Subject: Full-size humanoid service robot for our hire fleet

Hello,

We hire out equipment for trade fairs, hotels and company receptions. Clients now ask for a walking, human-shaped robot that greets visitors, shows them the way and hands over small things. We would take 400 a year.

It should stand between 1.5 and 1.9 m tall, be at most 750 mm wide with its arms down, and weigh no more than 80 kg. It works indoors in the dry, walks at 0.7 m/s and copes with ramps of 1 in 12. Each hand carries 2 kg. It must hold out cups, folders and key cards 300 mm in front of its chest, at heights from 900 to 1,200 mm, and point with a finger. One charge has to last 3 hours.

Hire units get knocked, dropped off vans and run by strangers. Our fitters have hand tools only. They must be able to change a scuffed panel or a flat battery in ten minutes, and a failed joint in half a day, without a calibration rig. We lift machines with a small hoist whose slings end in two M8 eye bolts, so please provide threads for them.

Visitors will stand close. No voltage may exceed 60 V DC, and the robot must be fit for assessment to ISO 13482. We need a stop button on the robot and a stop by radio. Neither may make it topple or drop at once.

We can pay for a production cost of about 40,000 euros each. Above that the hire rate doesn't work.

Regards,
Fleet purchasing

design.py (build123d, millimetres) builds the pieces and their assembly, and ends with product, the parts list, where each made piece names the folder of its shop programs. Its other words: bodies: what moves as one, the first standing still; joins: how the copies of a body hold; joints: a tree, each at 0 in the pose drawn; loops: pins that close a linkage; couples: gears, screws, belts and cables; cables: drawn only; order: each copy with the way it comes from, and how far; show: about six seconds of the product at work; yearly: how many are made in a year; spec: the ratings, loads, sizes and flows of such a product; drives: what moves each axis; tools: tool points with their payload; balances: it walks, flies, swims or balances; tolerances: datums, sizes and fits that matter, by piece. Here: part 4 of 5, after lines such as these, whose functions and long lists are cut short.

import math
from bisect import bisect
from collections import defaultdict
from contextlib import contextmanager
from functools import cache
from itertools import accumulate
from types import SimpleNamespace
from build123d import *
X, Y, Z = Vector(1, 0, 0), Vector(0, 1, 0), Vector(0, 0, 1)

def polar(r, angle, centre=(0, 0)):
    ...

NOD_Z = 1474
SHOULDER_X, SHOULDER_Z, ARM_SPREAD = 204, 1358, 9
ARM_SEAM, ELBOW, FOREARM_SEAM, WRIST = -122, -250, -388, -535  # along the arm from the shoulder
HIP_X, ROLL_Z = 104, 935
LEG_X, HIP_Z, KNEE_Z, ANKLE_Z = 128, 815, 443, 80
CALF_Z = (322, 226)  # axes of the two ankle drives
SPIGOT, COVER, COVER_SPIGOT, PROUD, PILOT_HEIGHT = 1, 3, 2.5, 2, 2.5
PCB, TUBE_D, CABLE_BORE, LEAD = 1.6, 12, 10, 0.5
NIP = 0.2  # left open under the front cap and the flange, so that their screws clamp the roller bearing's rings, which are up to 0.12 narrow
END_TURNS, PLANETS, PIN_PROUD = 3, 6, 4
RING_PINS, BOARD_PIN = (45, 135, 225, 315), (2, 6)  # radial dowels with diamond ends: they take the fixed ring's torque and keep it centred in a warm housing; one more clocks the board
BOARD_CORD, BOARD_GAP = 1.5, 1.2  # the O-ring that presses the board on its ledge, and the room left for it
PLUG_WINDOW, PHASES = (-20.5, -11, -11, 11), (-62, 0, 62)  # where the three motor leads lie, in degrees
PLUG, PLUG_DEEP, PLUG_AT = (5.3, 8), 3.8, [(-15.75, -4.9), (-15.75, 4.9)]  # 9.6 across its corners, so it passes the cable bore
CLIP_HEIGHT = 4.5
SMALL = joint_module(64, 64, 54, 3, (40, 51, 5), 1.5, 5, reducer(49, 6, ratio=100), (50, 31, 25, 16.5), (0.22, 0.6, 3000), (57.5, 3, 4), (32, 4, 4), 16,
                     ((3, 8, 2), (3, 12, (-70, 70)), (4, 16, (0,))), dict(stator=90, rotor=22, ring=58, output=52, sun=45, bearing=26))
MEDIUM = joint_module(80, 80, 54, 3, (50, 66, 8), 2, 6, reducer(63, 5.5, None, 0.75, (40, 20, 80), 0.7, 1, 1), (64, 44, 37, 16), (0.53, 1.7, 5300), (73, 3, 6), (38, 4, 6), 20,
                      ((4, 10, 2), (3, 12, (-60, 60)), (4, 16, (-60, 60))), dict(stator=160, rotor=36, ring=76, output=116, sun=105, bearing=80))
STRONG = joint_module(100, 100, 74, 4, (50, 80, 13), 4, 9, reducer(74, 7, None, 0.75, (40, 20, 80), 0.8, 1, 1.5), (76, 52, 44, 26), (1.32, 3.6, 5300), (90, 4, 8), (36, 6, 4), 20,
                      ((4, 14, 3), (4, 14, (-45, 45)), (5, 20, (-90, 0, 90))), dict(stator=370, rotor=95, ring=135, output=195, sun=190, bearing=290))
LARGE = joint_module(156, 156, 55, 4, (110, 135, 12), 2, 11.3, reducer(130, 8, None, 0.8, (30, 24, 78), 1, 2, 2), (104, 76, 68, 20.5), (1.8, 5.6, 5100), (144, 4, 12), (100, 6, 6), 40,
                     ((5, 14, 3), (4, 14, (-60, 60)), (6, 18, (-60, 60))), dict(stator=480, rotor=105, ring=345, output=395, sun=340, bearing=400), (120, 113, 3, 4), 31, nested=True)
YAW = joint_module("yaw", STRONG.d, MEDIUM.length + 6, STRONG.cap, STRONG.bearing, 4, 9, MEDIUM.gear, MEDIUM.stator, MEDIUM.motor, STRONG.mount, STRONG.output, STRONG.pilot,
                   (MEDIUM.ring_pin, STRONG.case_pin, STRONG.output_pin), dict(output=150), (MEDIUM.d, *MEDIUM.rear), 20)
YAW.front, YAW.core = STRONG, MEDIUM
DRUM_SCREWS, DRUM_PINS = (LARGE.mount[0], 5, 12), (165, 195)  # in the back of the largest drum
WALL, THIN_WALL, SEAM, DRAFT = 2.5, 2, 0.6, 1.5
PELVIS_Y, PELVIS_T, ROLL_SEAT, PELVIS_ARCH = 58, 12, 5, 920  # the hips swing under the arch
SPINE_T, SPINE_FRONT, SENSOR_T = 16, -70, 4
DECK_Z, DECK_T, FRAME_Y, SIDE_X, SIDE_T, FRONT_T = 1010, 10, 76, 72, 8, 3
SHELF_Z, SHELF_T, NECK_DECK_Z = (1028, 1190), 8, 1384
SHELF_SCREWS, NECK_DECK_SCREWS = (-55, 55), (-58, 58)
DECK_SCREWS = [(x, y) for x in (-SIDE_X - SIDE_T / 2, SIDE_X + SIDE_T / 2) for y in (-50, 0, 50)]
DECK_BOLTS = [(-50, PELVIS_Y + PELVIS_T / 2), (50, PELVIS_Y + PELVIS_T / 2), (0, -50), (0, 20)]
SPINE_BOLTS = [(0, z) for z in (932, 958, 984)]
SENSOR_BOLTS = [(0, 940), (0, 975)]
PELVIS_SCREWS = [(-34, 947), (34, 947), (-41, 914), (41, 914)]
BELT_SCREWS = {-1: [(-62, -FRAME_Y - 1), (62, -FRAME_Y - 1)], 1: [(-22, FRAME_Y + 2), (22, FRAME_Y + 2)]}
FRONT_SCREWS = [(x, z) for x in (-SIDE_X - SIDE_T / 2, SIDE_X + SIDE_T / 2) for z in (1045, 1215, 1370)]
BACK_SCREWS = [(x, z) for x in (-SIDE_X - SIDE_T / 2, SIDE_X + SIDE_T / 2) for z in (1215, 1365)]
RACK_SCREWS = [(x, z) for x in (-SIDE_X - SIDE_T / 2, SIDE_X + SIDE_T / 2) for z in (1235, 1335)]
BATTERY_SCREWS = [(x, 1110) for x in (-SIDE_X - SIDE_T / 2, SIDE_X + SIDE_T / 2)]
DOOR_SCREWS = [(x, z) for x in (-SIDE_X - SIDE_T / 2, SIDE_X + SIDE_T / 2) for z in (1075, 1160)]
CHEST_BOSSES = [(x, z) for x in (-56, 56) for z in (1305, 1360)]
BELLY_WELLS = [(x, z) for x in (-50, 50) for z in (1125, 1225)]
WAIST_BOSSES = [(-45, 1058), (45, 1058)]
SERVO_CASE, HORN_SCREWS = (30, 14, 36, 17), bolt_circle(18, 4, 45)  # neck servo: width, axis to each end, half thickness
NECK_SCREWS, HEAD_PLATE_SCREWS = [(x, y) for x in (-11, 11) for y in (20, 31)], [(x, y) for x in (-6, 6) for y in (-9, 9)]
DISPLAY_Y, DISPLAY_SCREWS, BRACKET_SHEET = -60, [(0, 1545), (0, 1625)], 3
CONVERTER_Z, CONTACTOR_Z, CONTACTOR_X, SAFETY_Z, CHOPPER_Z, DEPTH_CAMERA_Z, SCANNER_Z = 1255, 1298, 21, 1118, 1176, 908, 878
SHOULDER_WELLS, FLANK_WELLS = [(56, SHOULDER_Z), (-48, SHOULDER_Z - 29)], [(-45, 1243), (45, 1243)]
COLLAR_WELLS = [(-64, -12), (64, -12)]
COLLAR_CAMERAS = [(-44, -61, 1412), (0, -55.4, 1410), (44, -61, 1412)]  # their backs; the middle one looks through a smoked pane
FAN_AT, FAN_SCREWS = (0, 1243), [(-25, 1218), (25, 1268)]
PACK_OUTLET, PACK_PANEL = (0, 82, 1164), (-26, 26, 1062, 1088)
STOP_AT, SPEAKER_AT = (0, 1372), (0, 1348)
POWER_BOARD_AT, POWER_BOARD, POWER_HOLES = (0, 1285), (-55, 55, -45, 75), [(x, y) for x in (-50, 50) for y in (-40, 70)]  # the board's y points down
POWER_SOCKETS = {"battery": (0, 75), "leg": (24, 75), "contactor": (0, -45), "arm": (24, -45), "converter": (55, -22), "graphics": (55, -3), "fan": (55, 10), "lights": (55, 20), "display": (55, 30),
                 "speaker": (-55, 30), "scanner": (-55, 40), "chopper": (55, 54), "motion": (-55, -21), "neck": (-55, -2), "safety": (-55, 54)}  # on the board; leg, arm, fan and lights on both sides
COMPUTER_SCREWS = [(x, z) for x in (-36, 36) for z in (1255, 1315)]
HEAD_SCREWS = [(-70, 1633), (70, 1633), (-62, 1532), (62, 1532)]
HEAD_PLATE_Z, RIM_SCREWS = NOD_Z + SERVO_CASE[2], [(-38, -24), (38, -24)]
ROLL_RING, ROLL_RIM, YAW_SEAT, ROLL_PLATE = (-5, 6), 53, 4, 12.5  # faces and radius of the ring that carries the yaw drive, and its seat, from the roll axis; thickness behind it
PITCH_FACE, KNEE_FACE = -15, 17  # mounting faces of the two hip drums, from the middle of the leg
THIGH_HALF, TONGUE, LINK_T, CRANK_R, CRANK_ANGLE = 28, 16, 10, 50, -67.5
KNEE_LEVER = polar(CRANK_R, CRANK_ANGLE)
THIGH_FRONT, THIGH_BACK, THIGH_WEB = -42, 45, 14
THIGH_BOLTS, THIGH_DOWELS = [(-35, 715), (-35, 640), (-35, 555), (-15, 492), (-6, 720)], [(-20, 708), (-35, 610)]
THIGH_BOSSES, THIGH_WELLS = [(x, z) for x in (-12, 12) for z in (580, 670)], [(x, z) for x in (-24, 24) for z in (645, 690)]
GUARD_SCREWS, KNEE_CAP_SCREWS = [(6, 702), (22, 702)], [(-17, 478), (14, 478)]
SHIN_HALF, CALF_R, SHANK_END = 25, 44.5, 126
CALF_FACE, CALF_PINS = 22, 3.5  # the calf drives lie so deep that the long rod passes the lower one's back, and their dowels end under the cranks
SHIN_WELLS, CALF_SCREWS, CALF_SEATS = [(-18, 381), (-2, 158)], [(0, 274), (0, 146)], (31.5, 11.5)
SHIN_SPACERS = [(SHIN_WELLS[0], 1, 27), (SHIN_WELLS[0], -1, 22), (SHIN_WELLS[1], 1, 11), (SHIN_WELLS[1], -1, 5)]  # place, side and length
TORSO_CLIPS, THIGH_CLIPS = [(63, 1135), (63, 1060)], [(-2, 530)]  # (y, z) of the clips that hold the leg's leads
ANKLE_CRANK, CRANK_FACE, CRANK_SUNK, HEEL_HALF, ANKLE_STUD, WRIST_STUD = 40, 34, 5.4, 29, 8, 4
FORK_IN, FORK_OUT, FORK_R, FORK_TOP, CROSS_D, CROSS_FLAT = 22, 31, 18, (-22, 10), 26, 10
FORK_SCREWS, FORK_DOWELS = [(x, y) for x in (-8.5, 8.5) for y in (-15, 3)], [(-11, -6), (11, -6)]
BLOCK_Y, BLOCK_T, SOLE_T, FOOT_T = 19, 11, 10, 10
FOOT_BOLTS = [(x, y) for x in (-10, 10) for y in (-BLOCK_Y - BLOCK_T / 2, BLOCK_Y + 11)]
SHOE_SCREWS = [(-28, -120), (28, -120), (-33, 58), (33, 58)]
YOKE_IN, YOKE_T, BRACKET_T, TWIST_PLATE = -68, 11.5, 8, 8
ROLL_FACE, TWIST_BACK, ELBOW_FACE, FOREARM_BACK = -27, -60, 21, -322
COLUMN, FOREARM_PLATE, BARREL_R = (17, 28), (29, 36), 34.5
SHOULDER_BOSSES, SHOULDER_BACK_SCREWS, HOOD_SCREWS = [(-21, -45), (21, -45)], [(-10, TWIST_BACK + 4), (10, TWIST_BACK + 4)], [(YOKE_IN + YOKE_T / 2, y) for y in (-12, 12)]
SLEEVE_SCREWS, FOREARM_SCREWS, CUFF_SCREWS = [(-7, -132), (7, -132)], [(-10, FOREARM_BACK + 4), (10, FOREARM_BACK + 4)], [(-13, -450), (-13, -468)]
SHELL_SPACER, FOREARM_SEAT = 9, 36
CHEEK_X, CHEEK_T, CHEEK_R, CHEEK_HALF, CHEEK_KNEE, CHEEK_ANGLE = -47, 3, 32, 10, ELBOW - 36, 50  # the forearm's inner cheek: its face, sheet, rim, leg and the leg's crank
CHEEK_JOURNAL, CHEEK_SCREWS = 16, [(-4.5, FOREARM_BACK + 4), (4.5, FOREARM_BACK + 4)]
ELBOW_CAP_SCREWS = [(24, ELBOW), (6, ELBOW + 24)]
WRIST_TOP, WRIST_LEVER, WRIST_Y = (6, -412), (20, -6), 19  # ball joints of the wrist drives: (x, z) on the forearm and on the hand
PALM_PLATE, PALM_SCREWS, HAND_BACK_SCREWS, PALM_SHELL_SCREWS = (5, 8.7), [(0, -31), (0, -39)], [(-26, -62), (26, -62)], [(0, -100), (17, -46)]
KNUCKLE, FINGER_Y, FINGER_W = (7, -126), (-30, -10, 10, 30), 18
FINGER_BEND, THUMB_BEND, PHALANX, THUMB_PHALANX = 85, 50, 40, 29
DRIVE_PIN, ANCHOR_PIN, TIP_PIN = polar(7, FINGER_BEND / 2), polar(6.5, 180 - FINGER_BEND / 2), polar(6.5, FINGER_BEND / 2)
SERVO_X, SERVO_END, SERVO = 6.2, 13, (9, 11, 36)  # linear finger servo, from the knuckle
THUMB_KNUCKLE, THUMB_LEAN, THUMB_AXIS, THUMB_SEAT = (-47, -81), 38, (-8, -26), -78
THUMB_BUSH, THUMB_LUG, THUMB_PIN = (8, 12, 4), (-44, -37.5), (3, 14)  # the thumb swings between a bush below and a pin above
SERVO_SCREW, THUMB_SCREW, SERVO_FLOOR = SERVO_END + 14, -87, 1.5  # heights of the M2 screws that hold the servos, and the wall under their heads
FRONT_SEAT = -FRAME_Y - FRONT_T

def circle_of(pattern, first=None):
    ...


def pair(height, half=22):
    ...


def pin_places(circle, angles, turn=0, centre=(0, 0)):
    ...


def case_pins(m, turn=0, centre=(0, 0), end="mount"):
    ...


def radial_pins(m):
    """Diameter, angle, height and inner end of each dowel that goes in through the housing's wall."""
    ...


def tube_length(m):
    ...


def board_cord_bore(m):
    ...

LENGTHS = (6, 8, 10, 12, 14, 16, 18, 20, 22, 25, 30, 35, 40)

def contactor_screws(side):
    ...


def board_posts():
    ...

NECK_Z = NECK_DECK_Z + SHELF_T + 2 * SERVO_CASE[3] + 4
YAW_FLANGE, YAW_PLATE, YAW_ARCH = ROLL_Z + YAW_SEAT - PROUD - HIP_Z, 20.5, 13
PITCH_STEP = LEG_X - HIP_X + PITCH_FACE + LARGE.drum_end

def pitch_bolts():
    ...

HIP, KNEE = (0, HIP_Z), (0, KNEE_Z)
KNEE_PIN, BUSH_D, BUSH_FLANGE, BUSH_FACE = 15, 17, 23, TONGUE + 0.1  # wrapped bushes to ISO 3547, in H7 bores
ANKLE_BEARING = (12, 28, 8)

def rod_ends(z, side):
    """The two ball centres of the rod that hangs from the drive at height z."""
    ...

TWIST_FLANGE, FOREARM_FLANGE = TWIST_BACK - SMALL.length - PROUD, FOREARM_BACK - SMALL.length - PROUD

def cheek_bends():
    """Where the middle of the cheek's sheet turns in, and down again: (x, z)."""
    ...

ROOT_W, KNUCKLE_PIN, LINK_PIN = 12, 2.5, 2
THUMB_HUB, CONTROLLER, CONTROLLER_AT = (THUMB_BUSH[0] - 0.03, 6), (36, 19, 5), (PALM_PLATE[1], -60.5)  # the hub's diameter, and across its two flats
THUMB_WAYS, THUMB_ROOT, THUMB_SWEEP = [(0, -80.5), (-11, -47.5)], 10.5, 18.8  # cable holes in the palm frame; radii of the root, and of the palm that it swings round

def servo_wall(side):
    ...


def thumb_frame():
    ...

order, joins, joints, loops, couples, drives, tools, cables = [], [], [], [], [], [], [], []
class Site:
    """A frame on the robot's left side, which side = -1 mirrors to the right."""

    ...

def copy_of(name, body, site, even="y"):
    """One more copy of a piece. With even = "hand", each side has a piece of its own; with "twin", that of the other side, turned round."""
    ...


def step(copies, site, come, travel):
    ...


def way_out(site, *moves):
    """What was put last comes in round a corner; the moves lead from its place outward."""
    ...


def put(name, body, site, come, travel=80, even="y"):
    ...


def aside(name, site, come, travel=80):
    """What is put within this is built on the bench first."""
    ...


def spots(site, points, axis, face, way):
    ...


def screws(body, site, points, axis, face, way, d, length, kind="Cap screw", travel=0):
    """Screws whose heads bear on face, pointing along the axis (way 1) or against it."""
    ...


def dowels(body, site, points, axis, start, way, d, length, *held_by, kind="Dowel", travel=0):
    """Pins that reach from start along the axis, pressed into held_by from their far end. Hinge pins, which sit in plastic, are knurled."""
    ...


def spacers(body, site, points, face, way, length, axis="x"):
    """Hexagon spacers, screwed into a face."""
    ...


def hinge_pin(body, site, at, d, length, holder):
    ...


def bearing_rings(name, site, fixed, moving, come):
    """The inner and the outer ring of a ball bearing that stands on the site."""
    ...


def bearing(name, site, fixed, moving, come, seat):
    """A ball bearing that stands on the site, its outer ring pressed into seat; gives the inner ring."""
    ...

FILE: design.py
def joint(name, on, moves, site, axis=Z, span=None, at=(0, 0, 0), kind="hinge"):
    joints.append({"name": name, "type": kind, "on": on, "moves": moves, "at": site.point(at), "axis": site.way(axis) if kind == "slide" else site.axis(axis)})
    if span:
        joints[-1]["range"] = span
    return name


def loop(first, second, site, at, axis=Y, **kind):
    loops.append({"between": [first, second], "at": site.point(at), "axis": site.way(axis), **kind})


def drive(name, by, rated, peak, speed, partner=None):
    drives.append({"joint": name, "by": list(by), "rated": round(rated, 2), "peak": round(peak, 2), "speed": speed, **({"with": partner} if partner else {})})


def on(body, site, *points):
    return [(body, site, p, None) for p in points]


def cable(cores, *stretches):
    """One cable of a diameter; or loose cores (diameter, across, up), which lie side by side along y at both ends and twist evenly between."""
    spots = [spot for stretch in stretches for spot in stretch]
    at = [Vector(site.point(p)) for _, site, p, _ in spots]
    chords = [(b - a).normalized() for a, b in zip(at, at[1:])]
    ways = [Vector(site.way(fixed)) if fixed else (a + b).normalized() for (_, site, _, fixed), a, b in zip(spots, chords[:1] + chords, chords + chords[-1:])]
    strands = [(cores, at)]
    if isinstance(cores, tuple):
        first, last = spots[0][1], spots[-1][1]
        sides = list(accumulate(ways, lambda side, way: (side - way * side.dot(way)).normalized(), initial=Vector(first.way(Y))))[1:]
        twist = math.degrees(math.atan2(sides[-1].cross(Vector(last.way(-Y))).dot(ways[-1]), sides[-1].dot(Vector(last.way(-Y)))))
        sides = [side.rotate(Axis((0, 0, 0), way), twist * k / (len(at) - 1)) for k, (side, way) in enumerate(zip(sides, ways))]
        strands = [(d, [p + side * u + way.cross(side) * (v * first.side) for p, way, side in zip(at, ways, sides)]) for d, u, v in cores]
    for d, points in strands:
        cables.append({"d": d, "finish": "black rubber", "through": [[spot[0], [round(c, 3) for c in p], [round(c, 4) for c in way]] for spot, p, way in zip(spots, points, ways)]})


class Module:
    """A joint module on a site: its case rides on body fixed, its output on body moving, turned by turn. held: the face by which its case is bolted and dowelled.
    caps: the ends that have screws of their own. threaded: a cable runs through it. proud: how far the dowels stand out of its mounting face."""

    def __init__(self, m, name, site, fixed, moving, turn=0, held="mount", caps=("rear",), threaded=True, proud=PIN_PROUD):
        self.m, self.name, self.site, self.fixed, self.moving = m, name, site, fixed, moving
        self.out, rotor, front, core = site * Rot(0, 0, turn), name + " rotor", m.front.size, m.core.size
        back = site * Pos(0, 0, m.core.length - m.length)
        housing = put(f"Housing {m.size}", fixed, site, Z)
        with aside(name + " input", site, Z, 90):  # pressed together on an anvil
            ring = put(f"Ring gear {core}", fixed, back, Z, 20)
            race = bearing("3803", site * Pos(0, 0, m.wall_end), fixed, rotor, -Z, ring)
            shaft = put(f"Rotor shaft {core}", rotor, back, -Z, 50)
            sun = put(f"Gear input {core}", rotor, back, Z, 45)
        *ring_pins, board_pin = radial_pins(m)
        for d, angle, z, r in ring_pins:
            foot, length = (site * Rot(0, 0, angle)).facing((r, 0, z), X, Z), m.ring_pin[1]
            joins.append([put(f"Diamond pin {d}x{length}", fixed, foot, Z, length + 2), housing, "press"])
        with aside(name + " output", site, Z, 45):
            member = put(f"Gear output {m.size}", moving, self.out, Z, 20)
            inner = bearing(f"roller {front}", site * Pos(0, 0, m.bearing_end), fixed, moving, Z, housing)
            flange = put(f"Output flange {front}", moving, self.out, Z, 20)
            d, length, angles = m.output_pin
            feet = [self.out * Rot(0, 0, angle) * Pos(m.output[0] / 2, 0, PROUD + PIN_PROUD - length) for angle in angles]
            joins.extend([pin, flange, "press"] for pin in step([copy_of(f"Diamond pin {d}x{length}", moving, foot) for foot in feet], site, Z, length + 2))
        cap = put(f"Front cap {front}", fixed, site, Z, 20)
        seal = put(f"Seal {front}", fixed, site, Z, 20)
        stator, magnets = step([copy_of(f"Stator {core}", fixed, back), copy_of(f"Magnet ring {core}", rotor, back)], site, -Z, 40)
        guide = put(f"Cable tube {tube_length(m)}", moving, self.out * Pos(0, 0, m.tube_top), -Z, 80)
        rings = site * Pos(0, 0, m.encoder_z)
        fast, slow = put("Motor encoder ring", rotor, rings, -Z, 20), put("Output encoder ring", moving, rings, -Z, 20)
        d, angle, z, r = board_pin
        dowels(fixed, site * Rot(0, 0, angle), [(0, z)], "x", r, 1, *BOARD_PIN, housing)
        board = put(f"Driver board {core}", fixed, site * Pos(0, 0, m.board_z), -Z, 20)
        self.twin = put("Bus socket", fixed, site * Pos(0, 0, m.board_z), -Z, 20)
        put(f"O-ring {board_cord_bore(m)}", fixed, site * Pos(0, 0, m.board_z - BOARD_GAP / 2), -Z, 20)
        put(f"Rear cover {core}", fixed, back, -Z, 20)
        if threaded:
            put("Grommet", fixed, site * Pos(0, 0, -m.length), -Z, 20)
        # Retaining compound backs up the rotor bearing's press
        joins.extend([[race, shaft, "press"], [stator, housing, "glue"], [magnets, shaft, "glue"], [sun, shaft, "press"], [inner, flange, "press"], [inner, member, "press"],
                      [seal, cap, "press"], [guide, flange, "glue"], [fast, shaft, "glue"], [slow, guide, "glue"], [self.twin, board, "solder"]])
        for end in caps:
            self.bolt(end, 0, "Flat screw" if end == "front" and m.nested else "Button screw")
        d, length, _ = m.case_pin
        if held == "drum":
            dowels(fixed, site, pin_places(DRUM_SCREWS[0], DRUM_PINS), "z", m.drum_end + 6, -1, d, length, housing)
        elif held == "rear":
            dowels(fixed, site, case_pins(m, end="rear"), "z", length - PIN_PROUD - m.length, -1, d, length, housing)
        else:
            dowels(fixed, site, case_pins(m), "z", proud - length, 1, d, length, housing)
        for angle in PHASES:
            cable(1.2 if m is SMALL else 2, on(fixed, site, *((*polar(m.lead_r, angle), z) for z in (m.motor_end, m.board_z + PCB))))
        self.motor, self.gears = (stator, magnets), [sun, member]
        self.rated, self.peak = (torque * m.gear.ratio * m.gear.efficiency for torque in m.motor[:2])

    def bolt(self, end, link, kind="Cap screw", travel=0):
        """The screws of one bolt circle, through link mm of the piece that they hold: the longest that end 0.5 short of their thread's end."""
        m = self.m
        site, body, pattern, face, way, grip = {"front": (self.site, self.fixed, m.mount, link, -1, m.cap + NIP), "rear": (self.site, self.fixed, m.rear, -m.length - link, 1, COVER),
                                                "output": (self.out, self.moving, m.output, PROUD + link, -1, PROUD - m.gear_top)}[end]
        thread = m.gear_top - m.thread_end if end == "output" else 2 * pattern[1] + 2.5
        screws(body, site, circle_of(pattern), "z", face, way, pattern[1], max(n for n in LENGTHS if n <= link + grip + thread - 0.5), kind, travel)

    def plugs(self, angled=True, last=False):
        """last: the bus ends here, and a terminator closes the second socket."""
        self.angled, lead = angled, "Bus plug" + " angled" * angled
        for name, at in zip((lead, "Bus terminator" if last else lead), PLUG_AT):
            plug = put(name, self.fixed, self.site * Pos(*at, -self.m.length), -Z, 6)
            joins.append([plug, self.twin, "press"])

    def turns(self, name, axis=Z, span=None):
        """The joint at its output, and its rotor's."""
        joint(name, self.fixed, self.moving, self.site, axis, span)
        joint(self.name + " rotor", self.fixed, self.name + " rotor", self.site, axis)
        couples.append({"follows": self.name + " rotor", "drive": name, "ratio": self.m.gear.ratio * (1 if self.m.gear.teeth else -1), "between": self.gears, "unit": True})

    def drives(self, axis, span, speed, limit=None):
        """limit: the peak torque to which its driver is set, for the sake of gears, bearings and links."""
        self.turns(self.name, axis, span)
        drive(self.name, self.motor, self.rated, limit or self.peak, speed)

    def plug(self, number, way=1):
        """A lead's end in one of the two bus plugs, which it leaves or (way -1) enters."""
        (x, y), face = PLUG_AT[number], -self.m.length
        at, out = ((x - PLUG[0] / 2 - 2, y, face - PLUG_DEEP / 2), -X) if self.angled else ((x, y, face - PLUG_DEEP), -Z)
        return [(self.fixed, self.site, at, out * way)]

    def bore(self, way=1):
        """A cable's way through the hollow shaft, toward the output or (way -1) from it."""
        return [(self.fixed, self.site, (0, 0, 6 - self.m.length), Z * way), (self.moving, self.site, (0, 0, 0), Z * way)][::way]


def clips(body, site, face, points, holder):
    joins.extend([put("Cable clip", body, site.facing((face, *p), X, Z), Z, 20), holder, "glue"] for p in points)


def clipped(body, site, face, points):
    """A lead's way down through its clips."""
    return [(body, site, (face + CLIP_HEIGHT, *p), -Z) for p in points]


def built_aside(m, name, site, fixed, moving, come, travel=70, **how):
    with aside(name + " module", site, come, travel):
        return Module(m, name, site, fixed, moving, **how)


def ball_joint(d, site, on, moves, shank):
    """A ball stud along the site's z on body on, and its eye with the shank toward the given point."""
    toward = Vector(shank).normalized()
    eye = copy_of(f"Ball joint M{d} eye", moves, site.facing((0, 0, 0), (Z - toward * toward.Z).normalized(), toward))
    return [copy_of(f"Ball joint M{d} stud", on, site), eye]


def build_hip(side):
    site = Site(side, Pos(HIP_X, 0, 0))
    ring, block, thigh = (site.named(n) for n in ("hip", "hip block", "thigh"))
    roll = built_aside(STRONG, site.named("hip roll"), site.facing((0, PELVIS_Y + PELVIS_T - ROLL_SEAT, ROLL_Z), -Y), "torso", ring, -Z, turn=-90, caps=[])
    roll.bolt("front", PELVIS_T - ROLL_SEAT)
    roll.plugs()
    put("Hip cover", "torso", Site(side), Y, 60, "hand")
    roll.bolt("rear", 3, travel=40)
    bracket = put("Roll bracket", ring, site * Pos(0, 0, ROLL_Z), -Y, 20, "x")
    roll.bolt("output", ROLL_PLATE, "Flat screw")
    yaw = built_aside(YAW, site.named("hip yaw"), site.facing((0, 0, HIP_Z + YAW_FLANGE + PROUD), -Z, -Y), ring, block, -Z, turn=90)
    yaw.bolt("front", YAW_SEAT - ROLL_RING[0] - 4.4)
    yaw.plugs()
    joins.append([put("Hip cradle", ring, site * Pos(0, 0, ROLL_Z), Z, 90, "hand"), bracket, "glue"])
    put("Yaw bracket", block, site * Pos(0, 0, HIP_Z), -Z, 20)
    yaw.bolt("output", YAW_PLATE)
    pitch = built_aside(LARGE, site.named("hip pitch"), site.facing((LEG_X - HIP_X + PITCH_FACE, 0, HIP_Z), X, -Z), block, thigh, Z, held="drum", caps=["front", "rear"])
    screws(block, site * Pos(0, 0, HIP_Z), pitch_bolts(), "x", PITCH_STEP - YAW_ARCH + 5.2, 1, 5, 18, travel=45)
    pitch.plugs()
    # The ranges are the drives' own. From the standing pose the pelvis ends the roll at -26 and the yaw at -40 and 65 degrees,
    # and the other leg and the hand must be out of the way; the controller keeps them apart
    roll.drives(Z, [-37, 40], 400, 120)
    yaw.drives(Z, [-75, 75], 400, 100)
    pitch.drives(-Z, [-50, 110], 500, 200)
    return roll, yaw, pitch


def build_calf(site, name, z, way):
    calf = built_aside(MEDIUM, site.named(name), site.facing((way * CALF_FACE, 0, z), X * way), site.named("shin"), site.named(name + " crank"), -Z, threaded=False, proud=CALF_PINS)
    calf.plugs(last=way > 0)
    calf.bolt("front", SHIN_HALF - CALF_FACE, "Flat screw")
    put("Ankle crank", calf.moving, calf.site, Z, 20)
    calf.bolt("output", CRANK_FACE - CALF_FACE - PROUD - CRANK_SUNK)
    calf.turns(calf.moving)
    return calf


def build_leg(side, pitch):
    site = Site(side, Pos(LEG_X, 0, 0))
    thigh, shin, crank, link, cross, foot = (site.named(n) for n in ("thigh", "shin", "knee crank", "knee link", "ankle cross", "foot"))
    knee_at, ankle_at = (0, 0, KNEE_Z), (0, 0, ANKLE_Z)
    ear, crank_pin = ((KNEE_LEVER[0], z + KNEE_LEVER[1]) for z in (KNEE_Z, HIP_Z))

    inner = put("Thigh inner", thigh, site, X, 40, "hand")
    pitch.bolt("output", 7, "Flat screw")
    dowels(thigh, site, THIGH_DOWELS, "x", -8, 1, 5, 16, inner)
    joins.append([put("Knee bush", thigh, site.facing((-BUSH_FACE, *KNEE), -X), -Z, 20), inner, "press"])
    with aside(site.named("shin"), site, X):
        frame = put("Shin", shin, site, X, 60, "hand")
        joins.append([put("Knee pin", shin, site.facing((0, *KNEE), X), Z, 60), frame, "press"])  # in a fixture that stops it centred
        calves = [build_calf(site, name, z, way) for name, z, way in zip(("upper calf", "lower calf"), CALF_Z, (-1, 1))]
    with aside(site.named("knee link"), site, Y):
        bar = put("Knee link", link, site * Pos(0, *ear), X, 20, "x")
        joins.extend([put("Link bush", link, site.facing((-LINK_T / 2, *p), X), -Z, 20), bar, "press"] for p in (ear, crank_pin))
    joins.append([put("Link pin", shin, site.facing((0, *ear), X), Z, 40), frame, "press"])
    with aside(site.named("outer thigh"), site, X, 40):
        knee = Module(LARGE, site.named("knee"), site.facing((KNEE_FACE, *HIP), -X), thigh, crank, -CRANK_ANGLE)
        knee.plugs()
        outer = put("Thigh outer", thigh, site, -X, 40, "hand")
        knee.bolt("front", 9 - 4.4)
        put("Knee crank", crank, site * Pos(0, *HIP) * Rot(CRANK_ANGLE, 0, 0), -X, 20, "z")
        knee.bolt("output", 9, "Flat screw")
        joins.append([put("Knee bush", thigh, site.facing((BUSH_FACE, *KNEE), X), -Z, 20), outer, "press"])
    screws(thigh, site, THIGH_BOLTS, "x", 10, -1, 5, 20)
    clips(thigh, site, THIGH_HALF, THIGH_CLIPS, outer)
    knee.turns(crank, -Z)
    joint(knee.name, thigh, shin, site, X, [-5, 140], knee_at)
    joint(link, crank, link, site, X, at=(0, *crank_pin))
    loop(link, shin, site, (0, *ear), X)
    # The peak holds from 10 to 125 degrees; beyond, the driver keeps the link's force to 10 kN, which leaves 150 N m at the ends
    drive(knee.name, knee.motor, knee.rated, knee.peak, 500)

    dowels(shin, site, FORK_DOWELS, "z", SHANK_END + 8, -1, 5, 14, frame)
    fork = put("Ankle fork", shin, site, -Z, 20, "x")
    screws(shin, site, FORK_SCREWS, "z", SHANK_END - 4.8, 1, 5, 16)
    with aside(cross, site, Y, 60):  # each bearing is pressed by its inner ring, with the other end of the cross on an anvil
        spider = put("Ankle cross", cross, site.facing(ankle_at, Y), Z, 60)
        hubs, rims = zip(*(bearing_rings("6001", site.facing((0, way * BLOCK_Y, ANKLE_Z), Y * way), foot, cross, Z) for way in (-1, 1)))
        joins.extend([hub, spider, "press"] for hub in hubs)
    for way in (1, -1):
        put("Ankle spacer", cross, site.facing(ankle_at, X * way), Z, 30)
    races = [bearing("6001", site.facing((way * (FORK_OUT - ANKLE_BEARING[2]), 0, ANKLE_Z), X * way), shin, cross, Z, fork) for way in (1, -1)]
    dowels(cross, site, [(0, ANKLE_Z)], "x", -30, 1, 12, 60, spider, *races)
    toe = put("Toe block", foot, site, -Y, 20, "x")
    with aside(site.named("heel block"), site, Y, 20):
        heel = put("Heel block", foot, site, Y, 20, "x")
        joins.append([put("Heel axle", foot, site.facing((0, ANKLE_CRANK, ANKLE_Z), X), Z, 60), heel, "press"])
    # The blocks are pushed home by hand and the foot plate keeps them there; medium-strength retaining compound fills the seats' play
    joins.extend([rim, block, "glue"] for rim, block in zip(rims, (toe, heel)))
    put("Shoe", foot, site, -Z, 60, "x")
    plate = put("Foot plate", foot, site, -Z, 30, "x")
    screws(foot, site, FOOT_BOLTS, "z", SOLE_T + 5.2, 1, 5, 16)
    for row, length in ((SHOE_SCREWS[:2], 13), (SHOE_SCREWS[2:], 32)):
        screws(foot, site, row, "z", SOLE_T + 6, 1, 2.9, length, "Tapping screw")
    joins.append([put("Sole", foot, site, -Z, 20, "x"), plate, "glue"])
    pitch_joint, roll_joint = joint(site.named("ankle pitch"), shin, cross, site, X, [-30, 52], ankle_at), joint(site.named("ankle roll"), cross, foot, site, -Y, [-28, 28], ankle_at)
    for calf, z, way, name in zip(calves, CALF_Z, (-1, 1), ("long", "short")):
        (top, bottom), rod = rod_ends(z, way), site.named(name + " rod")
        down = (bottom - top).normalized()
        with aside(rod, site, X * way, 20):
            shaft = site.facing((top + bottom) / 2, down, Y)
            put(f"Ankle rod {name}", rod, shaft, X, 20)
            for ball, body, end in ((top, calf.moving, -1), (bottom, foot, 1)):
                put("Thin nut M8", rod, site.facing(ball - down * (end * 3.75 * ANKLE_STUD), down * -end, Y), -Z, 20)
                step(ball_joint(ANKLE_STUD, site.facing(ball, X * -way, Z), body, rod, (-end * down.Z, 0, end * way * down.X)), site, down * end, 20)
        joint(rod, calf.moving, rod, site, down, at=top, kind="ball")
        loop(rod, foot, site, bottom, X, type="ball")
    # Both calf drives work both axes; the peaks are what their drivers are set to. The whole roll is free from -10 to 40 degrees of pitch; beyond, the controller narrows it
    drive(pitch_joint, calves[0].motor, 2 * calves[0].rated, 120, 400, roll_joint)
    drive(roll_joint, calves[1].motor, 2 * calves[1].rated * 0.95, 60, 400, pitch_joint)
    return knee, *calves


def dress_leg(side):
    site = Site(side, Pos(LEG_X, 0, 0))
    thigh, shin = site.named("thigh"), site.named("shin")
    put("Hip guard", thigh, site, -X, 30, "hand")
    screws(thigh, site, GUARD_SCREWS, "x", -THIGH_HALF - 3, 1, 3, 10, travel=55)
    for way in (1, -1):
        cheek = Site(side * way, Pos(way * LEG_X, 0, 0))
        put("Knee cap", thigh, cheek, X, 30, "hand")
        screws(thigh, cheek, KNEE_CAP_SCREWS, "x", THIGH_HALF + 2, -1, 3, 8, "Button screw", 30)
    with aside(site.named("thigh shell"), site, -Y, 100):
        joins.append([put("Thigh front", thigh, site, -Y, 100, "hand"), put("Thigh trim", thigh, site, (Z - X).normalized(), 60, "hand"), "glue"])
    for row, length in ((THIGH_BOSSES[::2], 32), (THIGH_BOSSES[1::2], 45)):
        screws(thigh, site, row, "y", THIGH_FRONT + THIGH_WEB, -1, 3.5, length, "Tapping screw")
    put("Thigh back", thigh, site, Y, 100, "hand")
    screws(thigh, site, THIGH_WELLS, "y", THIGH_BACK + 2, -1, 3, 10)
    for p, way, length in SHIN_SPACERS:
        spacers(shin, site, [p], way * TONGUE, way, length)
    with aside(site.named("shin shell"), site, -Y):
        joins.append([put("Shin shell", shin, site, -Y, 60, "hand"), put("Shin cap", shin, site, (Z + 0.18 * Y).normalized(), 50, "hand"), "glue"])
    for p, way, length in SHIN_SPACERS:
        screws(shin, site, [p], "x", way * (TONGUE + length + 2), -way, 3, 5 if length < 8 else 6, "Button screw")
    put("Calf cover", shin, site, Y, 50, "x")
    for p, seat in zip(CALF_SCREWS, CALF_SEATS):
        screws(shin, site, [p], "y", seat + 2, -1, 3, 8, "Button screw")


def build_finger(site, name, on, length, tip, span, speed, torque):
    """Its servo pushes a pin beside the knuckle; a link from the palm bends the tip along."""
    root, end, link, ram = (f"{name}{part}" for part in ("", " tip", " link", " ram"))
    middle, tip_pin = (0, -length), (TIP_PIN[0], TIP_PIN[1] - length)
    size, side = ("Thumb", 1) if length == THUMB_PHALANX else ("Finger", -1)
    with aside(name, site, -Z, 60):
        phalanx = put(f"{size} phalanx", root, site, -Z, 20)
        servo = step([copy_of("Finger servo", on, site), copy_of("Finger ram", ram, site)], site, Z, 20)
        hinge_pin(root, site, DRIVE_PIN, LINK_PIN, ROOT_W, phalanx)
        put(f"{size} link", link, site, -X, 20)
        fingertip = put(tip, end, site * Pos(0, 0, -length), -Z, 20)
        hinge_pin(end, site, middle, KNUCKLE_PIN, FINGER_W, fingertip)
        hinge_pin(end, site, tip_pin, LINK_PIN, FINGER_W, fingertip)
    screws(on, site, [(0, SERVO_SCREW)], "x", servo_wall(side) + side * SERVO_FLOOR, -side, 2, 4, travel=20)
    joint(root, on, root, site, Y, [0, span])
    joint(end, root, end, site, Y, at=(0, 0, -length))
    joint(link, on, link, site, Y, at=(ANCHOR_PIN[0], 0, ANCHOR_PIN[1]))
    joint(ram, on, ram, site, -Z, [0, 10], (SERVO_X, 0, SERVO_END), "slide")
    loop(link, end, site, (tip_pin[0], 0, tip_pin[1]))
    loop(ram, root, site, (DRIVE_PIN[0], 0, DRIVE_PIN[1]), type="slot", along=site.way(X))
    drive(root, servo, torque / 2, torque, speed)


def build_hand(site):
    hand, thumb, (under, top) = site.named("hand"), site.named("thumb base"), PALM_PLATE
    frame = put("Palm frame", hand, site, X, 30, "hand")
    screws(hand, site, PALM_SCREWS, "x", top, -1, 3, 12, "Button screw")
    seat = site * Pos(*THUMB_AXIS, THUMB_SEAT)
    joins.append([put("Thumb bush", hand, seat, Z, 20), frame, "press"])
    joins.append([put("Hand controller", hand, site.facing((CONTROLLER_AT[0], 0, CONTROLLER_AT[1]), X), Z, 20), frame, "glue"])
    knuckles = site * Pos(KNUCKLE[0], 0, KNUCKLE[1])
    for name, y in zip(("index", "middle", "ring", "little"), FINGER_Y):
        build_finger(knuckles * Pos(0, y, 0), site.named(name), hand, PHALANX, "Little fingertip" if name == "little" else "Fingertip", FINGER_BEND, 260, 0.9)
    hinge_pin(hand, knuckles, (0, 0), KNUCKLE_PIN, 84, frame)
    hinge_pin(hand, knuckles, ANCHOR_PIN, LINK_PIN, 80, frame)
    put("Hand back", hand, site, X, 20)
    screws(hand, site, HAND_BACK_SCREWS, "x", top + 2.4, -1, 3, 6, "Button screw", 20)
    put("Palm", hand, site, -X, 40, "hand")
    screws(hand, site, PALM_SHELL_SCREWS, "x", under - 2.4, 1, 3, 6, "Button screw", 35)
    base = put("Thumb base", thumb, site, -X, 40, "hand")
    dowels(hand, site, [THUMB_AXIS], "z", THUMB_LUG[1], -1, *THUMB_PIN, frame, kind="Hinge pin", travel=90)
    servo = step([copy_of("Thumb servo", hand, seat), copy_of("Thumb servo shaft", thumb, seat)], site, -Z, 45)
    way_out(site, Z * -45, X * -70)
    screws(hand, seat, [(0, THUMB_SCREW - THUMB_SEAT)], "x", -6.05 - SERVO_FLOOR, 1, 2, 4)
    way_out(site, X * -8, (-20, 0, -6), Y * -200)
    drive(joint(site.named("thumb swing"), hand, thumb, seat, Z, [0, 75]), servo, 0.4, 0.9, 100)
    knuckle = site * thumb_frame()
    build_finger(knuckle, site.named("thumb"), thumb, THUMB_PHALANX, "Thumb tip", THUMB_BEND, 100, 0.9)
    hinge_pin(thumb, knuckle, (0, 0), KNUCKLE_PIN, 20, base)
    hinge_pin(thumb, knuckle, ANCHOR_PIN, LINK_PIN, 20, base)
    tools.append({"on": frame, "at": site.point((-25, 0, -110)), "payload_kg": 2})


def arm_site(side):
    return Site(side, Pos(SHOULDER_X, 0, SHOULDER_Z) * Rot(0, -ARM_SPREAD, 0))

def build_arm(side, pitch):
    square, site = Site(side, Pos(SHOULDER_X, 0, SHOULDER_Z)), arm_site(side)
    yoke, shoulder, upper, fore, cuff, cross, hand = (site.named(n) for n in ("yoke", "shoulder", "upper arm", "forearm", "cuff", "wrist cross", "hand"))
    torso = Site(side)
    joins.append([put("Light bar", "torso", torso.facing((SIDE_X + SIDE_T, -62, SHOULDER_Z + 2), X, Z), Z, 20), f"Side plate-{1 if side > 0 else 2}", "glue"])
    with aside(site.named("shoulder cover"), torso, X):
        joins.append([put("Shoulder cover", "torso", torso, X, 20, "hand"), put("Shoulder light", "torso", torso, X, 20, "hand"), "glue"])
    screws("torso", torso, SHOULDER_WELLS, "x", SIDE_X + SIDE_T + 2, -1, 3, 8)
    with aside(yoke, square, X, 30):
        put("Shoulder yoke", yoke, square, X, 30, "hand")
        put("Shoulder hood", yoke, square, Z, 60, "hand")
        screws(yoke, square, HOOD_SCREWS, "z", 31, -1, 3, 8, "Button screw")
    pitch.bolt("output", YOKE_T)
    roll = built_aside(MEDIUM, site.named("shoulder roll"), square.facing((0, ROLL_FACE, 0), -Y), yoke, shoulder, Z, turn=ARM_SPREAD - 90, held="rear", caps=["front"])
    roll.bolt("rear", 8 - 3.4)
    roll.plugs(angled=False)
    with aside(site.named("twist drive"), site, -Y, 80):
        twist = Module(SMALL, site.named("arm twist"), site.facing((0, 0, TWIST_FLANGE + PROUD), -Z, Y), shoulder, upper, 90, "rear", ["front"])
        twist.plugs(angled=False)
        put("Arm bracket", shoulder, site, Z, 20, "x")
        twist.bolt("rear", 8, "Button screw")
    roll.bolt("output", BRACKET_T - 3.4)
    with aside(site.named("upper arm"), site, -Z, 30):
        put("Upper arm link", upper, site, Z, 20)
        spacers(upper, site, SLEEVE_SCREWS, COLUMN[1], 1, SHELL_SPACER)
        with aside(site.named("upper sleeve"), site, Z, 140):
            joins.append([put("Upper sleeve", upper, site, Z, 20, "hand"), put("Elbow nose", upper, site, -Z, 80, "hand"), "glue"])
        screws(upper, site, SLEEVE_SCREWS, "x", COLUMN[1] + SHELL_SPACER + 1.6, -1, 3, 6, "Button screw")
    twist.bolt("output", TWIST_PLATE)
    elbow = built_aside(SMALL, site.named("elbow"), site.facing((ELBOW_FACE, 0, ELBOW), X, -Z), upper, fore, -Z, caps=[])
    elbow.plugs()
    elbow.bolt("front", COLUMN[1] - ELBOW_FACE - 3.2)
    put("Elbow drum", upper, site, -X, 70, "hand")
    elbow.bolt("rear", 2, "Button screw", 28)
    with aside(site.named("forearm drive"), site, X, 80):
        turn = Module(SMALL, site.named("forearm twist"), site.facing((0, 0, FOREARM_FLANGE + PROUD), -Z, Y), fore, cuff, 90, "rear", ["front"])
        turn.plugs(angled=False)
        put("Forearm link", fore, site, Z, 20, "hand")
        turn.bolt("rear", 8, "Button screw")
    elbow.bolt("output", FOREARM_PLATE[1] - ELBOW_FACE - PROUD - 5)
    put("Forearm cheek", fore, site, -X, 20)
    screws(fore, site, CHEEK_SCREWS, "x", cheek_bends()[1][0] - CHEEK_T / 2, 1, 3, 10, "Button screw")
    put("Elbow cap", fore, site, X, 20, "hand")
    screws(fore, site, ELBOW_CAP_SCREWS, "x", FOREARM_PLATE[1] + 2, -1, 3, 8, "Button screw")
    with aside(site.named("forearm sleeve"), site, -Z, 110):
        joins.append([put("Forearm sleeve", fore, site, -Z, 20, "x"), put("Forearm shield", fore, site, Y, 20, "x"), "glue"])
    screws(fore, site, FOREARM_SCREWS, "y", FOREARM_SEAT + 2, -1, 3, 10, "Button screw")
    frame = put("Wrist frame", cuff, site, -Z, 20)
    turn.bolt("output", TWIST_PLATE)
    wrist = site * Pos(0, 0, WRIST)
    put("Wrist cross", cross, wrist, -Z, 30)
    dowels(cuff, wrist, [(0, 0)], "y", -13, 1, 4, 26, frame)
    fork = put("Hand yoke", hand, wrist, -Z, 30)
    for way, hand_of in ((-1, "hand"), (1, "twin")):
        dowels(hand, wrist, [(0, 0)], "x", 5 * way, way, 4, 12, fork)
        way_out(wrist, X * 30 * way, Y * -200)
        joins.append([put("Wrist dome", cuff, wrist * Rot(0, 0, 90 + 90 * way), -Y, 20, "x"), frame, "glue"])
        joins.append([put("Wrist cup", hand, wrist, Y * way, 20, hand_of), fork, "glue"])
    rams = []
    for way, name in ((-1, "front"), (1, "back")):
        top, bottom = Vector(WRIST_TOP[0], way * WRIST_Y, WRIST_TOP[1]), Vector(WRIST_LEVER[0], way * WRIST_Y, WRIST + WRIST_LEVER[1])
        case, ram, down = site.named(name + " wrist drive"), site.named(name + " wrist ram"), (bottom - top).normalized()
        with aside(case, site, Y * way, 20):
            rams.append(step([copy_of("Wrist drive", case, site.facing(top, Y, down)), copy_of("Wrist ram", ram, site.facing(top, Y, down))], site, Y, 20))
            for ball, on, moves, end in ((top, cuff, case, -1), (bottom, hand, ram, 1)):
                step(ball_joint(WRIST_STUD, site.facing(ball, Y * -way, down), on, moves, (-end, 0, 0)), site, down * end, 20)
        joint(case, cuff, case, site, down, at=top, kind="ball")
        joint(ram, case, ram, site, down, [-18, 18], top + down * 78, "slide")
        loop(ram, hand, site, bottom, type="ball")
    for way, hand_of in ((-1, "hand"), (1, "twin")):
        shell = put("Cuff", cuff, site, Y * way, 50, hand_of)
        screws(cuff, site, CUFF_SCREWS, "y", 9 * way, -way, 3, 8, "Button screw", 35)
        joins.append([put("Wrist cover", cuff, site, Y * way, 20, hand_of), shell, "glue"])
    build_hand(wrist)
    put("Shoulder front", shoulder, site, -Y, 60, "hand")
    screws(shoulder, site, SHOULDER_BOSSES, "y", ROLL_FACE - PROUD, -1, 2.9, 16, "Tapping screw")
    put("Shoulder back", shoulder, site, Y, 60, "hand")
    screws(shoulder, site, SHOULDER_BACK_SCREWS, "y", SMALL.d / 2 + 2.5, -1, 3, 10, "Button screw")
    pitch.drives(-Z, [-170, 170], 180, 60)
    # The roll's range is the drive's own, over which yoke and shoulder clear each other. On the robot its inward end can't be used: the hanging arm meets the body
    # at once, and the raised arm meets the chest at -25 degrees, 14 short of it; the controller stops it there
    roll.drives(Z, [-30 - ARM_SPREAD, 95 - ARM_SPREAD], 180, 60)
    twist.drives(Z, [-170, 170], 180, 30)
    elbow.drives(-Z, [0, 118], 180, 30)
    turn.drives(Z, [-170, 170], 180, 20)
    # Bend and tilt share the rams' stroke, so both can't be at their ends at once; the torques are those of the straight wrist
    bend, tilt = joint(site.named("wrist bend"), cuff, cross, wrist, Y, [-45, 45]), joint(site.named("wrist tilt"), cross, hand, wrist, -X, [-30, 30])
    for name, partner, by, lever in ((bend, tilt, rams[0], WRIST_LEVER[0]), (tilt, bend, rams[1], WRIST_Y)):
        drive(name, by, 2 * 100 * lever / 1000, 2 * 210 * lever / 1000, 120, partner)
    return pitch, roll, twist, elbow, turn


def unit_on(name, site, at, face, way, holes, grip):
    """A bought box on a plate across y, screwed from the plate's other side."""
    put(name, "torso", site.facing((at[0], face, at[1]), Y * way), Z, 30)
    screws("torso", site, holes, "y", face - way * grip, way, 3, (grip + 5) // 2 * 2, "Button screw")


def build_pelvis():
    site = Site()
    put("Pelvis plate", "torso", site, Y)
    put("Pelvis spine", "torso", site, -Y, 20)
    screws("torso", site, SPINE_BOLTS, "y", PELVIS_Y + PELVIS_T - 6.4, -1, 6, 16)


def build_flank(site):
    with aside(site.named("flank"), site, Z, 20):
        clips("torso", site, SIDE_X + SIDE_T, TORSO_CLIPS, put("Side plate", "torso", site * Pos(SIDE_X + SIDE_T / 2, 0, 0), Z, 20, "x"))
        pitch = built_aside(MEDIUM, site.named("shoulder pitch"), site.facing((SHOULDER_X + YOKE_IN - PROUD, 0, SHOULDER_Z), X), "torso", site.named("yoke"), Z, held="rear", caps=["front"])
        pitch.bolt("rear", SIDE_T)
        pitch.plugs(angled=False)
    return pitch


def build_torso():
    site, deck = Site(), DECK_Z + DECK_T
    with aside("torso frame", site, Z, 30):
        put("Waist deck", "torso", site, Z, 20)
        put("Inertial unit", "torso", site * Pos(0, -14, deck), Z, 20)
        screws("torso", site, [(0, -28), (0, 0)], "z", deck + 2, -1, 3, 8, "Button screw")
        pitch_drives = {side: build_flank(Site(side)) for side in (1, -1)}
        screws("torso", site, DECK_SCREWS, "z", DECK_Z, 1, 4, 18)
    screws("torso", site, DECK_BOLTS, "z", deck, -1, 6, 22)
    put("Shelf", "torso", site * Pos(0, 0, SHELF_Z[0]), Y, 160)
    with aside("computer shelf", site, Y, 160):
        put("Shelf", "torso", site * Pos(0, 0, SHELF_Z[1]), Y, 20)
        put("Motion computer", "torso", site * Pos(0, -20, SHELF_Z[1] + SHELF_T), Z, 20)
        screws("torso", site, pair(-20), "z", SHELF_Z[1], 1, 3, 12, "Button screw")
    with aside("neck drive", site, Z, 40):
        put("Neck deck", "torso", site, Z, 20)
        seat = site * Pos(0, 0, NECK_DECK_Z + SHELF_T + SERVO_CASE[3])
        servo = step([copy_of("Neck servo", "torso", seat), copy_of("Neck servo horn", "neck", seat)], site, Z, 20)
        screws("torso", site, NECK_SCREWS, "z", NECK_DECK_Z, 1, 3, 12)
    drive(joint("neck turn", "torso", "neck", seat, Z, [-45, 45]), servo, 2, 5, 120)
    for side in (Site(1), Site(-1)):
        screws("torso", side, [(y, z + SHELF_T / 2) for y in SHELF_SCREWS for z in SHELF_Z] + [(y, NECK_DECK_Z + SHELF_T / 2) for y in NECK_DECK_SCREWS], "x", SIDE_X + SIDE_T, -1, 4, 16)
        put("Fan", "torso", side.facing((SIDE_X + SIDE_T, *FAN_AT), X), Z, 20)
        screws("torso", side, FAN_SCREWS, "x", SIDE_X + SIDE_T + 15, -1, 3, 22)
        put("Flank vent", "torso", side, X, 70)
        screws("torso", side, FLANK_WELLS, "x", SIDE_X + SIDE_T + 2, -1, 3, 8, travel=70)
    with aside("front plate", site, -Y, 60):
        plate = put("Front plate", "torso", site, -Y, 20)
        unit_on("Converter", site, (0, CONVERTER_Z), -FRAME_Y, 1, pair(CONVERTER_Z), FRONT_T)
        for side in (1, -1):
            unit_on("Contactor", site, (side * CONTACTOR_X, CONTACTOR_Z), -FRAME_Y, 1, contactor_screws(side), FRONT_T)
        for name, z in (("Safety controller", SAFETY_Z), ("Brake chopper", CHOPPER_Z)):
            unit_on(name, site, (0, z), FRONT_SEAT, -1, pair(z), FRONT_T)
        unit_on("Speaker", site, SPEAKER_AT, -FRAME_Y, 1, pair(SPEAKER_AT[1]), FRONT_T)
        joins.extend([put("Light bar", "torso", site.facing((x, FRONT_SEAT, 1274), -Y), Z, 20), plate, "glue"] for x in (-24, 24))
    screws("torso", site, FRONT_SCREWS, "y", FRONT_SEAT, 1, 4, 12, "Button screw")
    with aside("pelvis sensors", site, -Y, 40):
        put("Sensor plate", "torso", site, -Y, 20)
        for name, z in (("Depth camera", DEPTH_CAMERA_Z), ("Laser scanner", SCANNER_Z)):
            unit_on(name, site, (0, z), SPINE_FRONT - SENSOR_T, -1, pair(z), SENSOR_T)
    screws("torso", site, SENSOR_BOLTS, "y", SPINE_FRONT - SENSOR_T, 1, 5, 14)
    return pitch_drives


def dress_torso():
    site = Site()
    put("Pelvis cover", "torso", site, -Y, 60)
    screws("torso", site, PELVIS_SCREWS, "y", SPINE_FRONT - SENSOR_T - 2, 1, 3, 6, travel=45)
    with aside("chest", site, -Y, 130):
        joins.append([put("Chest", "torso", site, -Y, 20), put("Arch light", "torso", site, -Y, 60), "glue"])
    put("Waist cover", "torso", site, -Y, 130)
    put("Belly", "torso", site, -Y, 60)
    screws("torso", site, BELLY_WELLS, "y", FRONT_SEAT - 2, 1, 3, 6, travel=45)
    for row, length in ((CHEST_BOSSES[::2], 32), (CHEST_BOSSES[1::2], 22), (WAIST_BOSSES, 22)):
        screws("torso", site, row, "y", -FRAME_Y, -1, 2.9, length, "Tapping screw")
    with aside("rack", site, Y, 80):
        put("Rack", "torso", site, Y, 20)
        unit_on("Graphics computer", site, POWER_BOARD_AT, FRAME_Y, -1, COMPUTER_SCREWS, FRONT_T)
        feet, _ = spots(site, board_posts(), "y", FRAME_Y + FRONT_T, 1)
        step([copy_of("Board spacer", "torso", s) for s in feet], site, Y, 20)
        put("Power board", "torso", site.facing((POWER_BOARD_AT[0], FRAME_Y + FRONT_T + 8, POWER_BOARD_AT[1]), Y), Z, 20)
        screws("torso", site, board_posts(), "y", FRAME_Y + FRONT_T + 8 + PCB, -1, 3, 6, "Button screw")
    screws("torso", site, RACK_SCREWS, "y", FRAME_Y + FRONT_T, -1, 3, 10)
    with aside("back", site, Y, 130):
        put("Back", "torso", site, Y, 20)
        put("Stop button", "torso", site.facing((STOP_AT[0], 92, STOP_AT[1]), Y), Z, 40)
        put("Thin nut M16", "torso", site.facing((STOP_AT[0], 92 - WALL, STOP_AT[1]), -Y), Z, 40)
    screws("torso", site, BACK_SCREWS, "y", FRAME_Y + 2, -1, 3, 10)
    put("Belt front", "torso", site, -Y, 130)
    for side in (Site(1), Site(-1)):
        screws("torso", side, BELT_SCREWS[-1][1:], "z", DECK_Z - WALL, 1, 3, 10)
        way_out(side, Z * -12, X * 30, Z * -60, Y * -100)
    put("Belt back", "torso", site, Y, 130)
    screws("torso", site, BELT_SCREWS[1], "z", DECK_Z - WALL, 1, 3, 10)
    put("Battery", "torso", site, Y, 200)
    screws("torso", site, BATTERY_SCREWS, "y", FRAME_Y + 3, -1, 3, 10)
    put("Battery door", "torso", site, Y, 60)
    screws("torso", site, DOOR_SCREWS, "y", FRAME_Y + 2, -1, 3, 10)
    spacers("torso", site, COLLAR_WELLS, NECK_DECK_Z + SHELF_T, 1, SHELL_SPACER, "z")
    with aside("collar", site, Z, 60):
        collar = put("Collar", "torso", site, Z, 20)
        joins.extend([put("Camera", "torso", site.facing(p, -Y), Z, 40), collar, "glue"] for p in COLLAR_CAMERAS)
        joins.append([put("Collar pane", "torso", site, -Y, 30), collar, "glue"])
    screws("torso", site, COLLAR_WELLS, "z", NECK_DECK_Z + SHELF_T + SHELL_SPACER + 2, -1, 3, 6, travel=50)


def build_head():
    site, top = Site(), HEAD_PLATE_Z + BRACKET_SHEET
    fork = put("Neck fork", "neck", site, Z, 20)
    screws("neck", site, HORN_SCREWS, "z", NECK_Z + 4.6, -1, 3, 8)
    joins.append([put("Throat", "neck", site, Z, 60, "x"), fork, "glue"])
    seat = site.facing((0, 0, NOD_Z), X)
    servo = step([copy_of("Neck servo", "head", seat), copy_of("Neck servo horn", "neck", seat)], site, Z, 40)
    for side in (Site(1), Site(-1)):
        screws("neck", side, [(y, NOD_Z + z) for y, z in HORN_SCREWS], "x", 25.6, -1, 3, 8)
    drive(joint("neck nod", "neck", "head", seat, Z, [-23, 23]), servo[::-1], 2, 5, 120)
    bracket = put("Head bracket", "head", site, Z, 20)
    screws("head", site, HEAD_PLATE_SCREWS, "z", top, -1, 3, 8)
    put("Display", "head", site.facing((0, DISPLAY_Y, 1585), -Y), Z, 20)
    screws("head", site, DISPLAY_SCREWS, "y", DISPLAY_Y + BRACKET_SHEET, -1, 3, 8, "Button screw")
    joins.append([put("Microphone array", "head", site * Pos(0, 27, top), Z, 20), bracket, "glue"])
    rim = put("Head rim", "head", site, -Y, 110)
    screws("head", site, RIM_SCREWS, "z", top + WALL, -1, 3, 6, "Button screw")
    put("Head back", "head", site, Y, 110)
    for row, length in ((HEAD_SCREWS[:2], 32), (HEAD_SCREWS[2:], 22)):
        screws("head", site, row, "y", -SEAM / 2 - 3, 1, 2.9, length, "Tapping screw")
    joins.append([put("Visor", "head", site, -Y, 60), rim, "glue"])


build_pelvis()
hips = {side: build_hip(side) for side in (1, -1)}
legs = {side: build_leg(side, hips[side][2]) for side in (1, -1)}
shoulders = build_torso()
arms = {side: build_arm(side, shoulders[side]) for side in (1, -1)}
dress_torso()
build_head()
for leg_side in (1, -1):
    dress_leg(leg_side)


# ---------------------------------------------------------------- Harness

# Through the joints run loose PTFE cores, which bend and twist: two for 48 V (3.3 mm2 in a leg, 0.75 in an arm) and a shielded CAN pair
LEG_BUS, ARM_BUS = ((3, -1.55, 0), (3, 1.55, 0), (1.6, 0, 1.7)), ((1.6, -0.85, 0), (1.6, 0.85, 0), (1.2, 0, 1.2))
MAIN_CORE, FEED_D, LEAD_D, SERVO_LEAD = 5, 4, 3, 1.4  # a main core has 6 mm2


def power_socket(name, site=Site(), way=1, shift=0):
    """A lead's end in a socket of the power board, which it leaves or (way -1) enters."""
    x, y = POWER_SOCKETS[name]
    out = X * math.copysign(1, x) if abs(x) == POWER_BOARD[1] else Z * math.copysign(1, -y)
    return [("torso", site, (x + shift, FRAME_Y + FRONT_T + 8 + PCB + 4, POWER_BOARD_AT[1] - y), out * way)]


def wire_leg(side):
    site, leg = Site(side), Site(side, Pos(LEG_X, 0, 0))
    (roll, yaw, pitch), (knee, upper, lower) = hips[side], legs[side]
    thigh, shin = pitch.moving, upper.fixed
    cable(LEG_BUS, power_socket("leg", site), on("torso", site, (40, 96, 1193), (72, 89, 1192), (87, 69, 1166)), clipped("torso", site, SIDE_X + SIDE_T, TORSO_CLIPS),
          on("torso", site, (86, 69, 1029), (84, 75, 1005), (60, 83, 984), (45, 98, 948), (45, 125, 941), (59, 145, 940)), roll.plug(1, -1))
    cable(LEG_BUS, roll.plug(0), on("torso", site, (73, 142, 921), (80, 142, 907), (95, 144, 908), (103, 146, 927)), roll.bore(),
          on(roll.moving, site, (105, 53, 944), (104, 53.5, 958), (103, 48, 975), (98, 47, 994), (96, 36, 1002.5)), yaw.plug(1, -1))
    cable(LEG_BUS, yaw.plug(0), on(roll.moving, site, (119, 31, 1003), (132, 22, 1004), (130, 7, 1006), (112, -1, 1007)), yaw.bore(),
          on(yaw.moving, site, (100, -1, 914), (86, 1, 906), (62, 1, 906), (47, -4, 887), (53, -5, 860)), pitch.plug(0, -1))
    cable(LEG_BUS, pitch.plug(1), on(yaw.moving, site, (54.5, 16, 846.5), (53, 29, 835.5), (52.5, 28, 823.5), (51, 7.5, 815.5)), pitch.bore(), knee.bore(-1),
          on(thigh, leg, (77, -0.5, 821.5), (75.5, -5.5, 841.5), (75.5, -17, 846.5), (75, -33, 834)), knee.plug(0, -1))
    cable(LEG_BUS, knee.plug(1), on(thigh, leg, (74, -32, 799), (75, -14, 768), (74, -4, 746), (58, -2, 700), (36, -2, 570)), clipped(thigh, leg, THIGH_HALF, THIGH_CLIPS),
          on(thigh, leg, (31, -2, 485), (32, -2, 452)), on(shin, leg, (32, -3, 420), (33, -5, 385), (36, -18, 360), (36, -32, 339)), upper.plug(0, -1))
    cable(LEG_BUS, upper.plug(1), on(shin, leg, (37, -31, 307), (38, -19, 289), (34, -9, 280), (22, -7, 274), (-22, -7, 274), (-34, -8, 269), (-38, -18, 258), (-36, -33, 241)), lower.plug(0, -1))


def wire_arm(side):
    site, arm = Site(side), arm_site(side)
    wrist = arm * Pos(0, 0, WRIST)
    pitch, roll, twist, elbow, turn = arms[side]
    cuff, hand, front, back = (site.named(n) for n in ("cuff", "hand", "front wrist drive", "back wrist drive"))
    cable(ARM_BUS, power_socket("arm", site), on("torso", site, (28, 88, 1346), (37, 70, 1352), (46, 11, 1350), (59, -13, 1351)), pitch.plug(0, -1))
    cable(ARM_BUS, pitch.plug(1), on("torso", site, (62, -17, 1368), (58, -4, 1364)), pitch.bore(), on(pitch.moving, site, (151, 8, 1358), (160, 26, 1358),
          (174, 34, 1357), (184, 38, 1354)), roll.plug(0, -1))
    cable(ARM_BUS, roll.plug(1), on(pitch.moving, site, (193, 40, 1367), (202, 38, 1363)), roll.bore(), on(roll.moving, arm, (1, -41, -10), (1, -42, -34), (-2, -30, -43)), twist.plug(0, -1))
    cable(ARM_BUS, twist.plug(1), on(roll.moving, arm, (7, -12, -47), (3, -2, -48)), twist.bore(), on(twist.moving, arm, (-10, 4, -173), (-33, 5, -208)), elbow.plug(1, -1))
    cable(ARM_BUS, elbow.plug(0), on(twist.moving, arm, (-40, -11, -224), (-41, -14, -235), (-37, -5, -246)), elbow.bore(), on(elbow.moving, arm, (37, 3, -252), (41, 6, -262), (37, 17, -282),
          (25, 18, -298), (14, -1, -303), (6, -13, -308)), turn.plug(1, -1))
    cable(ARM_BUS, turn.plug(0), on(elbow.moving, arm, (-7, -12, -309), (-3, -2, -310)), turn.bore(), on(cuff, arm, (-3, -5, -394), (-9, -13, -406), (-10, -19, -430)),
          on(front, arm, (1.5, -19, -442)))
    cable(ARM_BUS, on(front, arm, (16.5, -19, -442)), on(cuff, arm, (25, -10, -442), (25, 10, -442)), on(back, arm, (16.5, 19, -442)))
    # The hand's lead has its slack in a bow inside the cuff, and the thumb's in a loop inside the palm
    cable(ARM_BUS, on(back, arm, (5, 19, -472)), on(cuff, arm, (-5, 18, -478), (-17, 15, -484), (-21, 15, -496), (-16, 19, -507), (-7, 26, -518)), on(hand, wrist, (0, 26, -8), (8, 17, -22), (12, 13, -38), (12, 11, -51)))
    for lane in FINGER_Y:
        cable(SERVO_LEAD, on(hand, wrist, (11.5, 0.45 * lane, -70), (12.5, 0.7 * lane, -73.5), (13, 0.9 * lane, KNUCKLE[1] + SERVO_END + SERVO[2])))
    cable(SERVO_LEAD, on(hand, wrist, (11.5, 0, -70), (12, 0, -76), (7, *THUMB_WAYS[0]), (0, -4, -84), (-4, -15, -94), (-8, -20, -99)))
    cable(SERVO_LEAD, on(hand, wrist, (11.5, -11, -51), (11.3, -11, -48.3), (6, *THUMB_WAYS[1]), (0, -7, -47.5), (-1.5, 2, -47.5), (-8, 7, -47.5), (-13.5, 2, -47), (-14, -8.5, -46.5)),
          on(site.named("thumb base"), wrist, (-19.3, -14.3, -46), (-21, -20.5, -46)))
    cable(LEAD_D, power_socket("fan", site), on("torso", site, (72, 91, 1274), (87, 80, 1268), (91, 62, 1260), (90, 46, 1254), (88, 30, 1250)))
    cable(LEAD_D, power_socket("lights", site), on("torso", site, (76, 94, 1266), (91, 84, 1276), (95, 65, 1283), (96, 48, 1290), (94, 9, 1297),
          (92, -39, 1309), (87, -56, 1326), (82, -62, 1338)))
    cable(LEAD_D, on("torso", site, (82, -58, 1340), (92, -67, 1330), (94, -76, 1310), (86, -83, 1297), (70, -88, 1285), (57, -85, 1278), (46, -81, 1274)))
    cable(MAIN_CORE, on("torso", site, (3.6 + PACK_OUTLET[0], *PACK_OUTLET[1:]), (3.6, 84, 1184)), power_socket("battery", site, -1, 5))
    cable(MAIN_CORE, power_socket("contactor", site, shift=5), on("torso", site, (8, 88, 1347), (12, 70, 1354), (18, 24, 1350), (28, -10, 1312), (30, -32, 1306)))
    cable(LEAD_D, on("torso", site, (34, -45, 1279), (42, -46, 1256), (42, -56, 1224), (40, -72, 1214), (40, -86, 1205), (42, -94, 1170), (41, -92, 1152), (30, -90, 1141)))
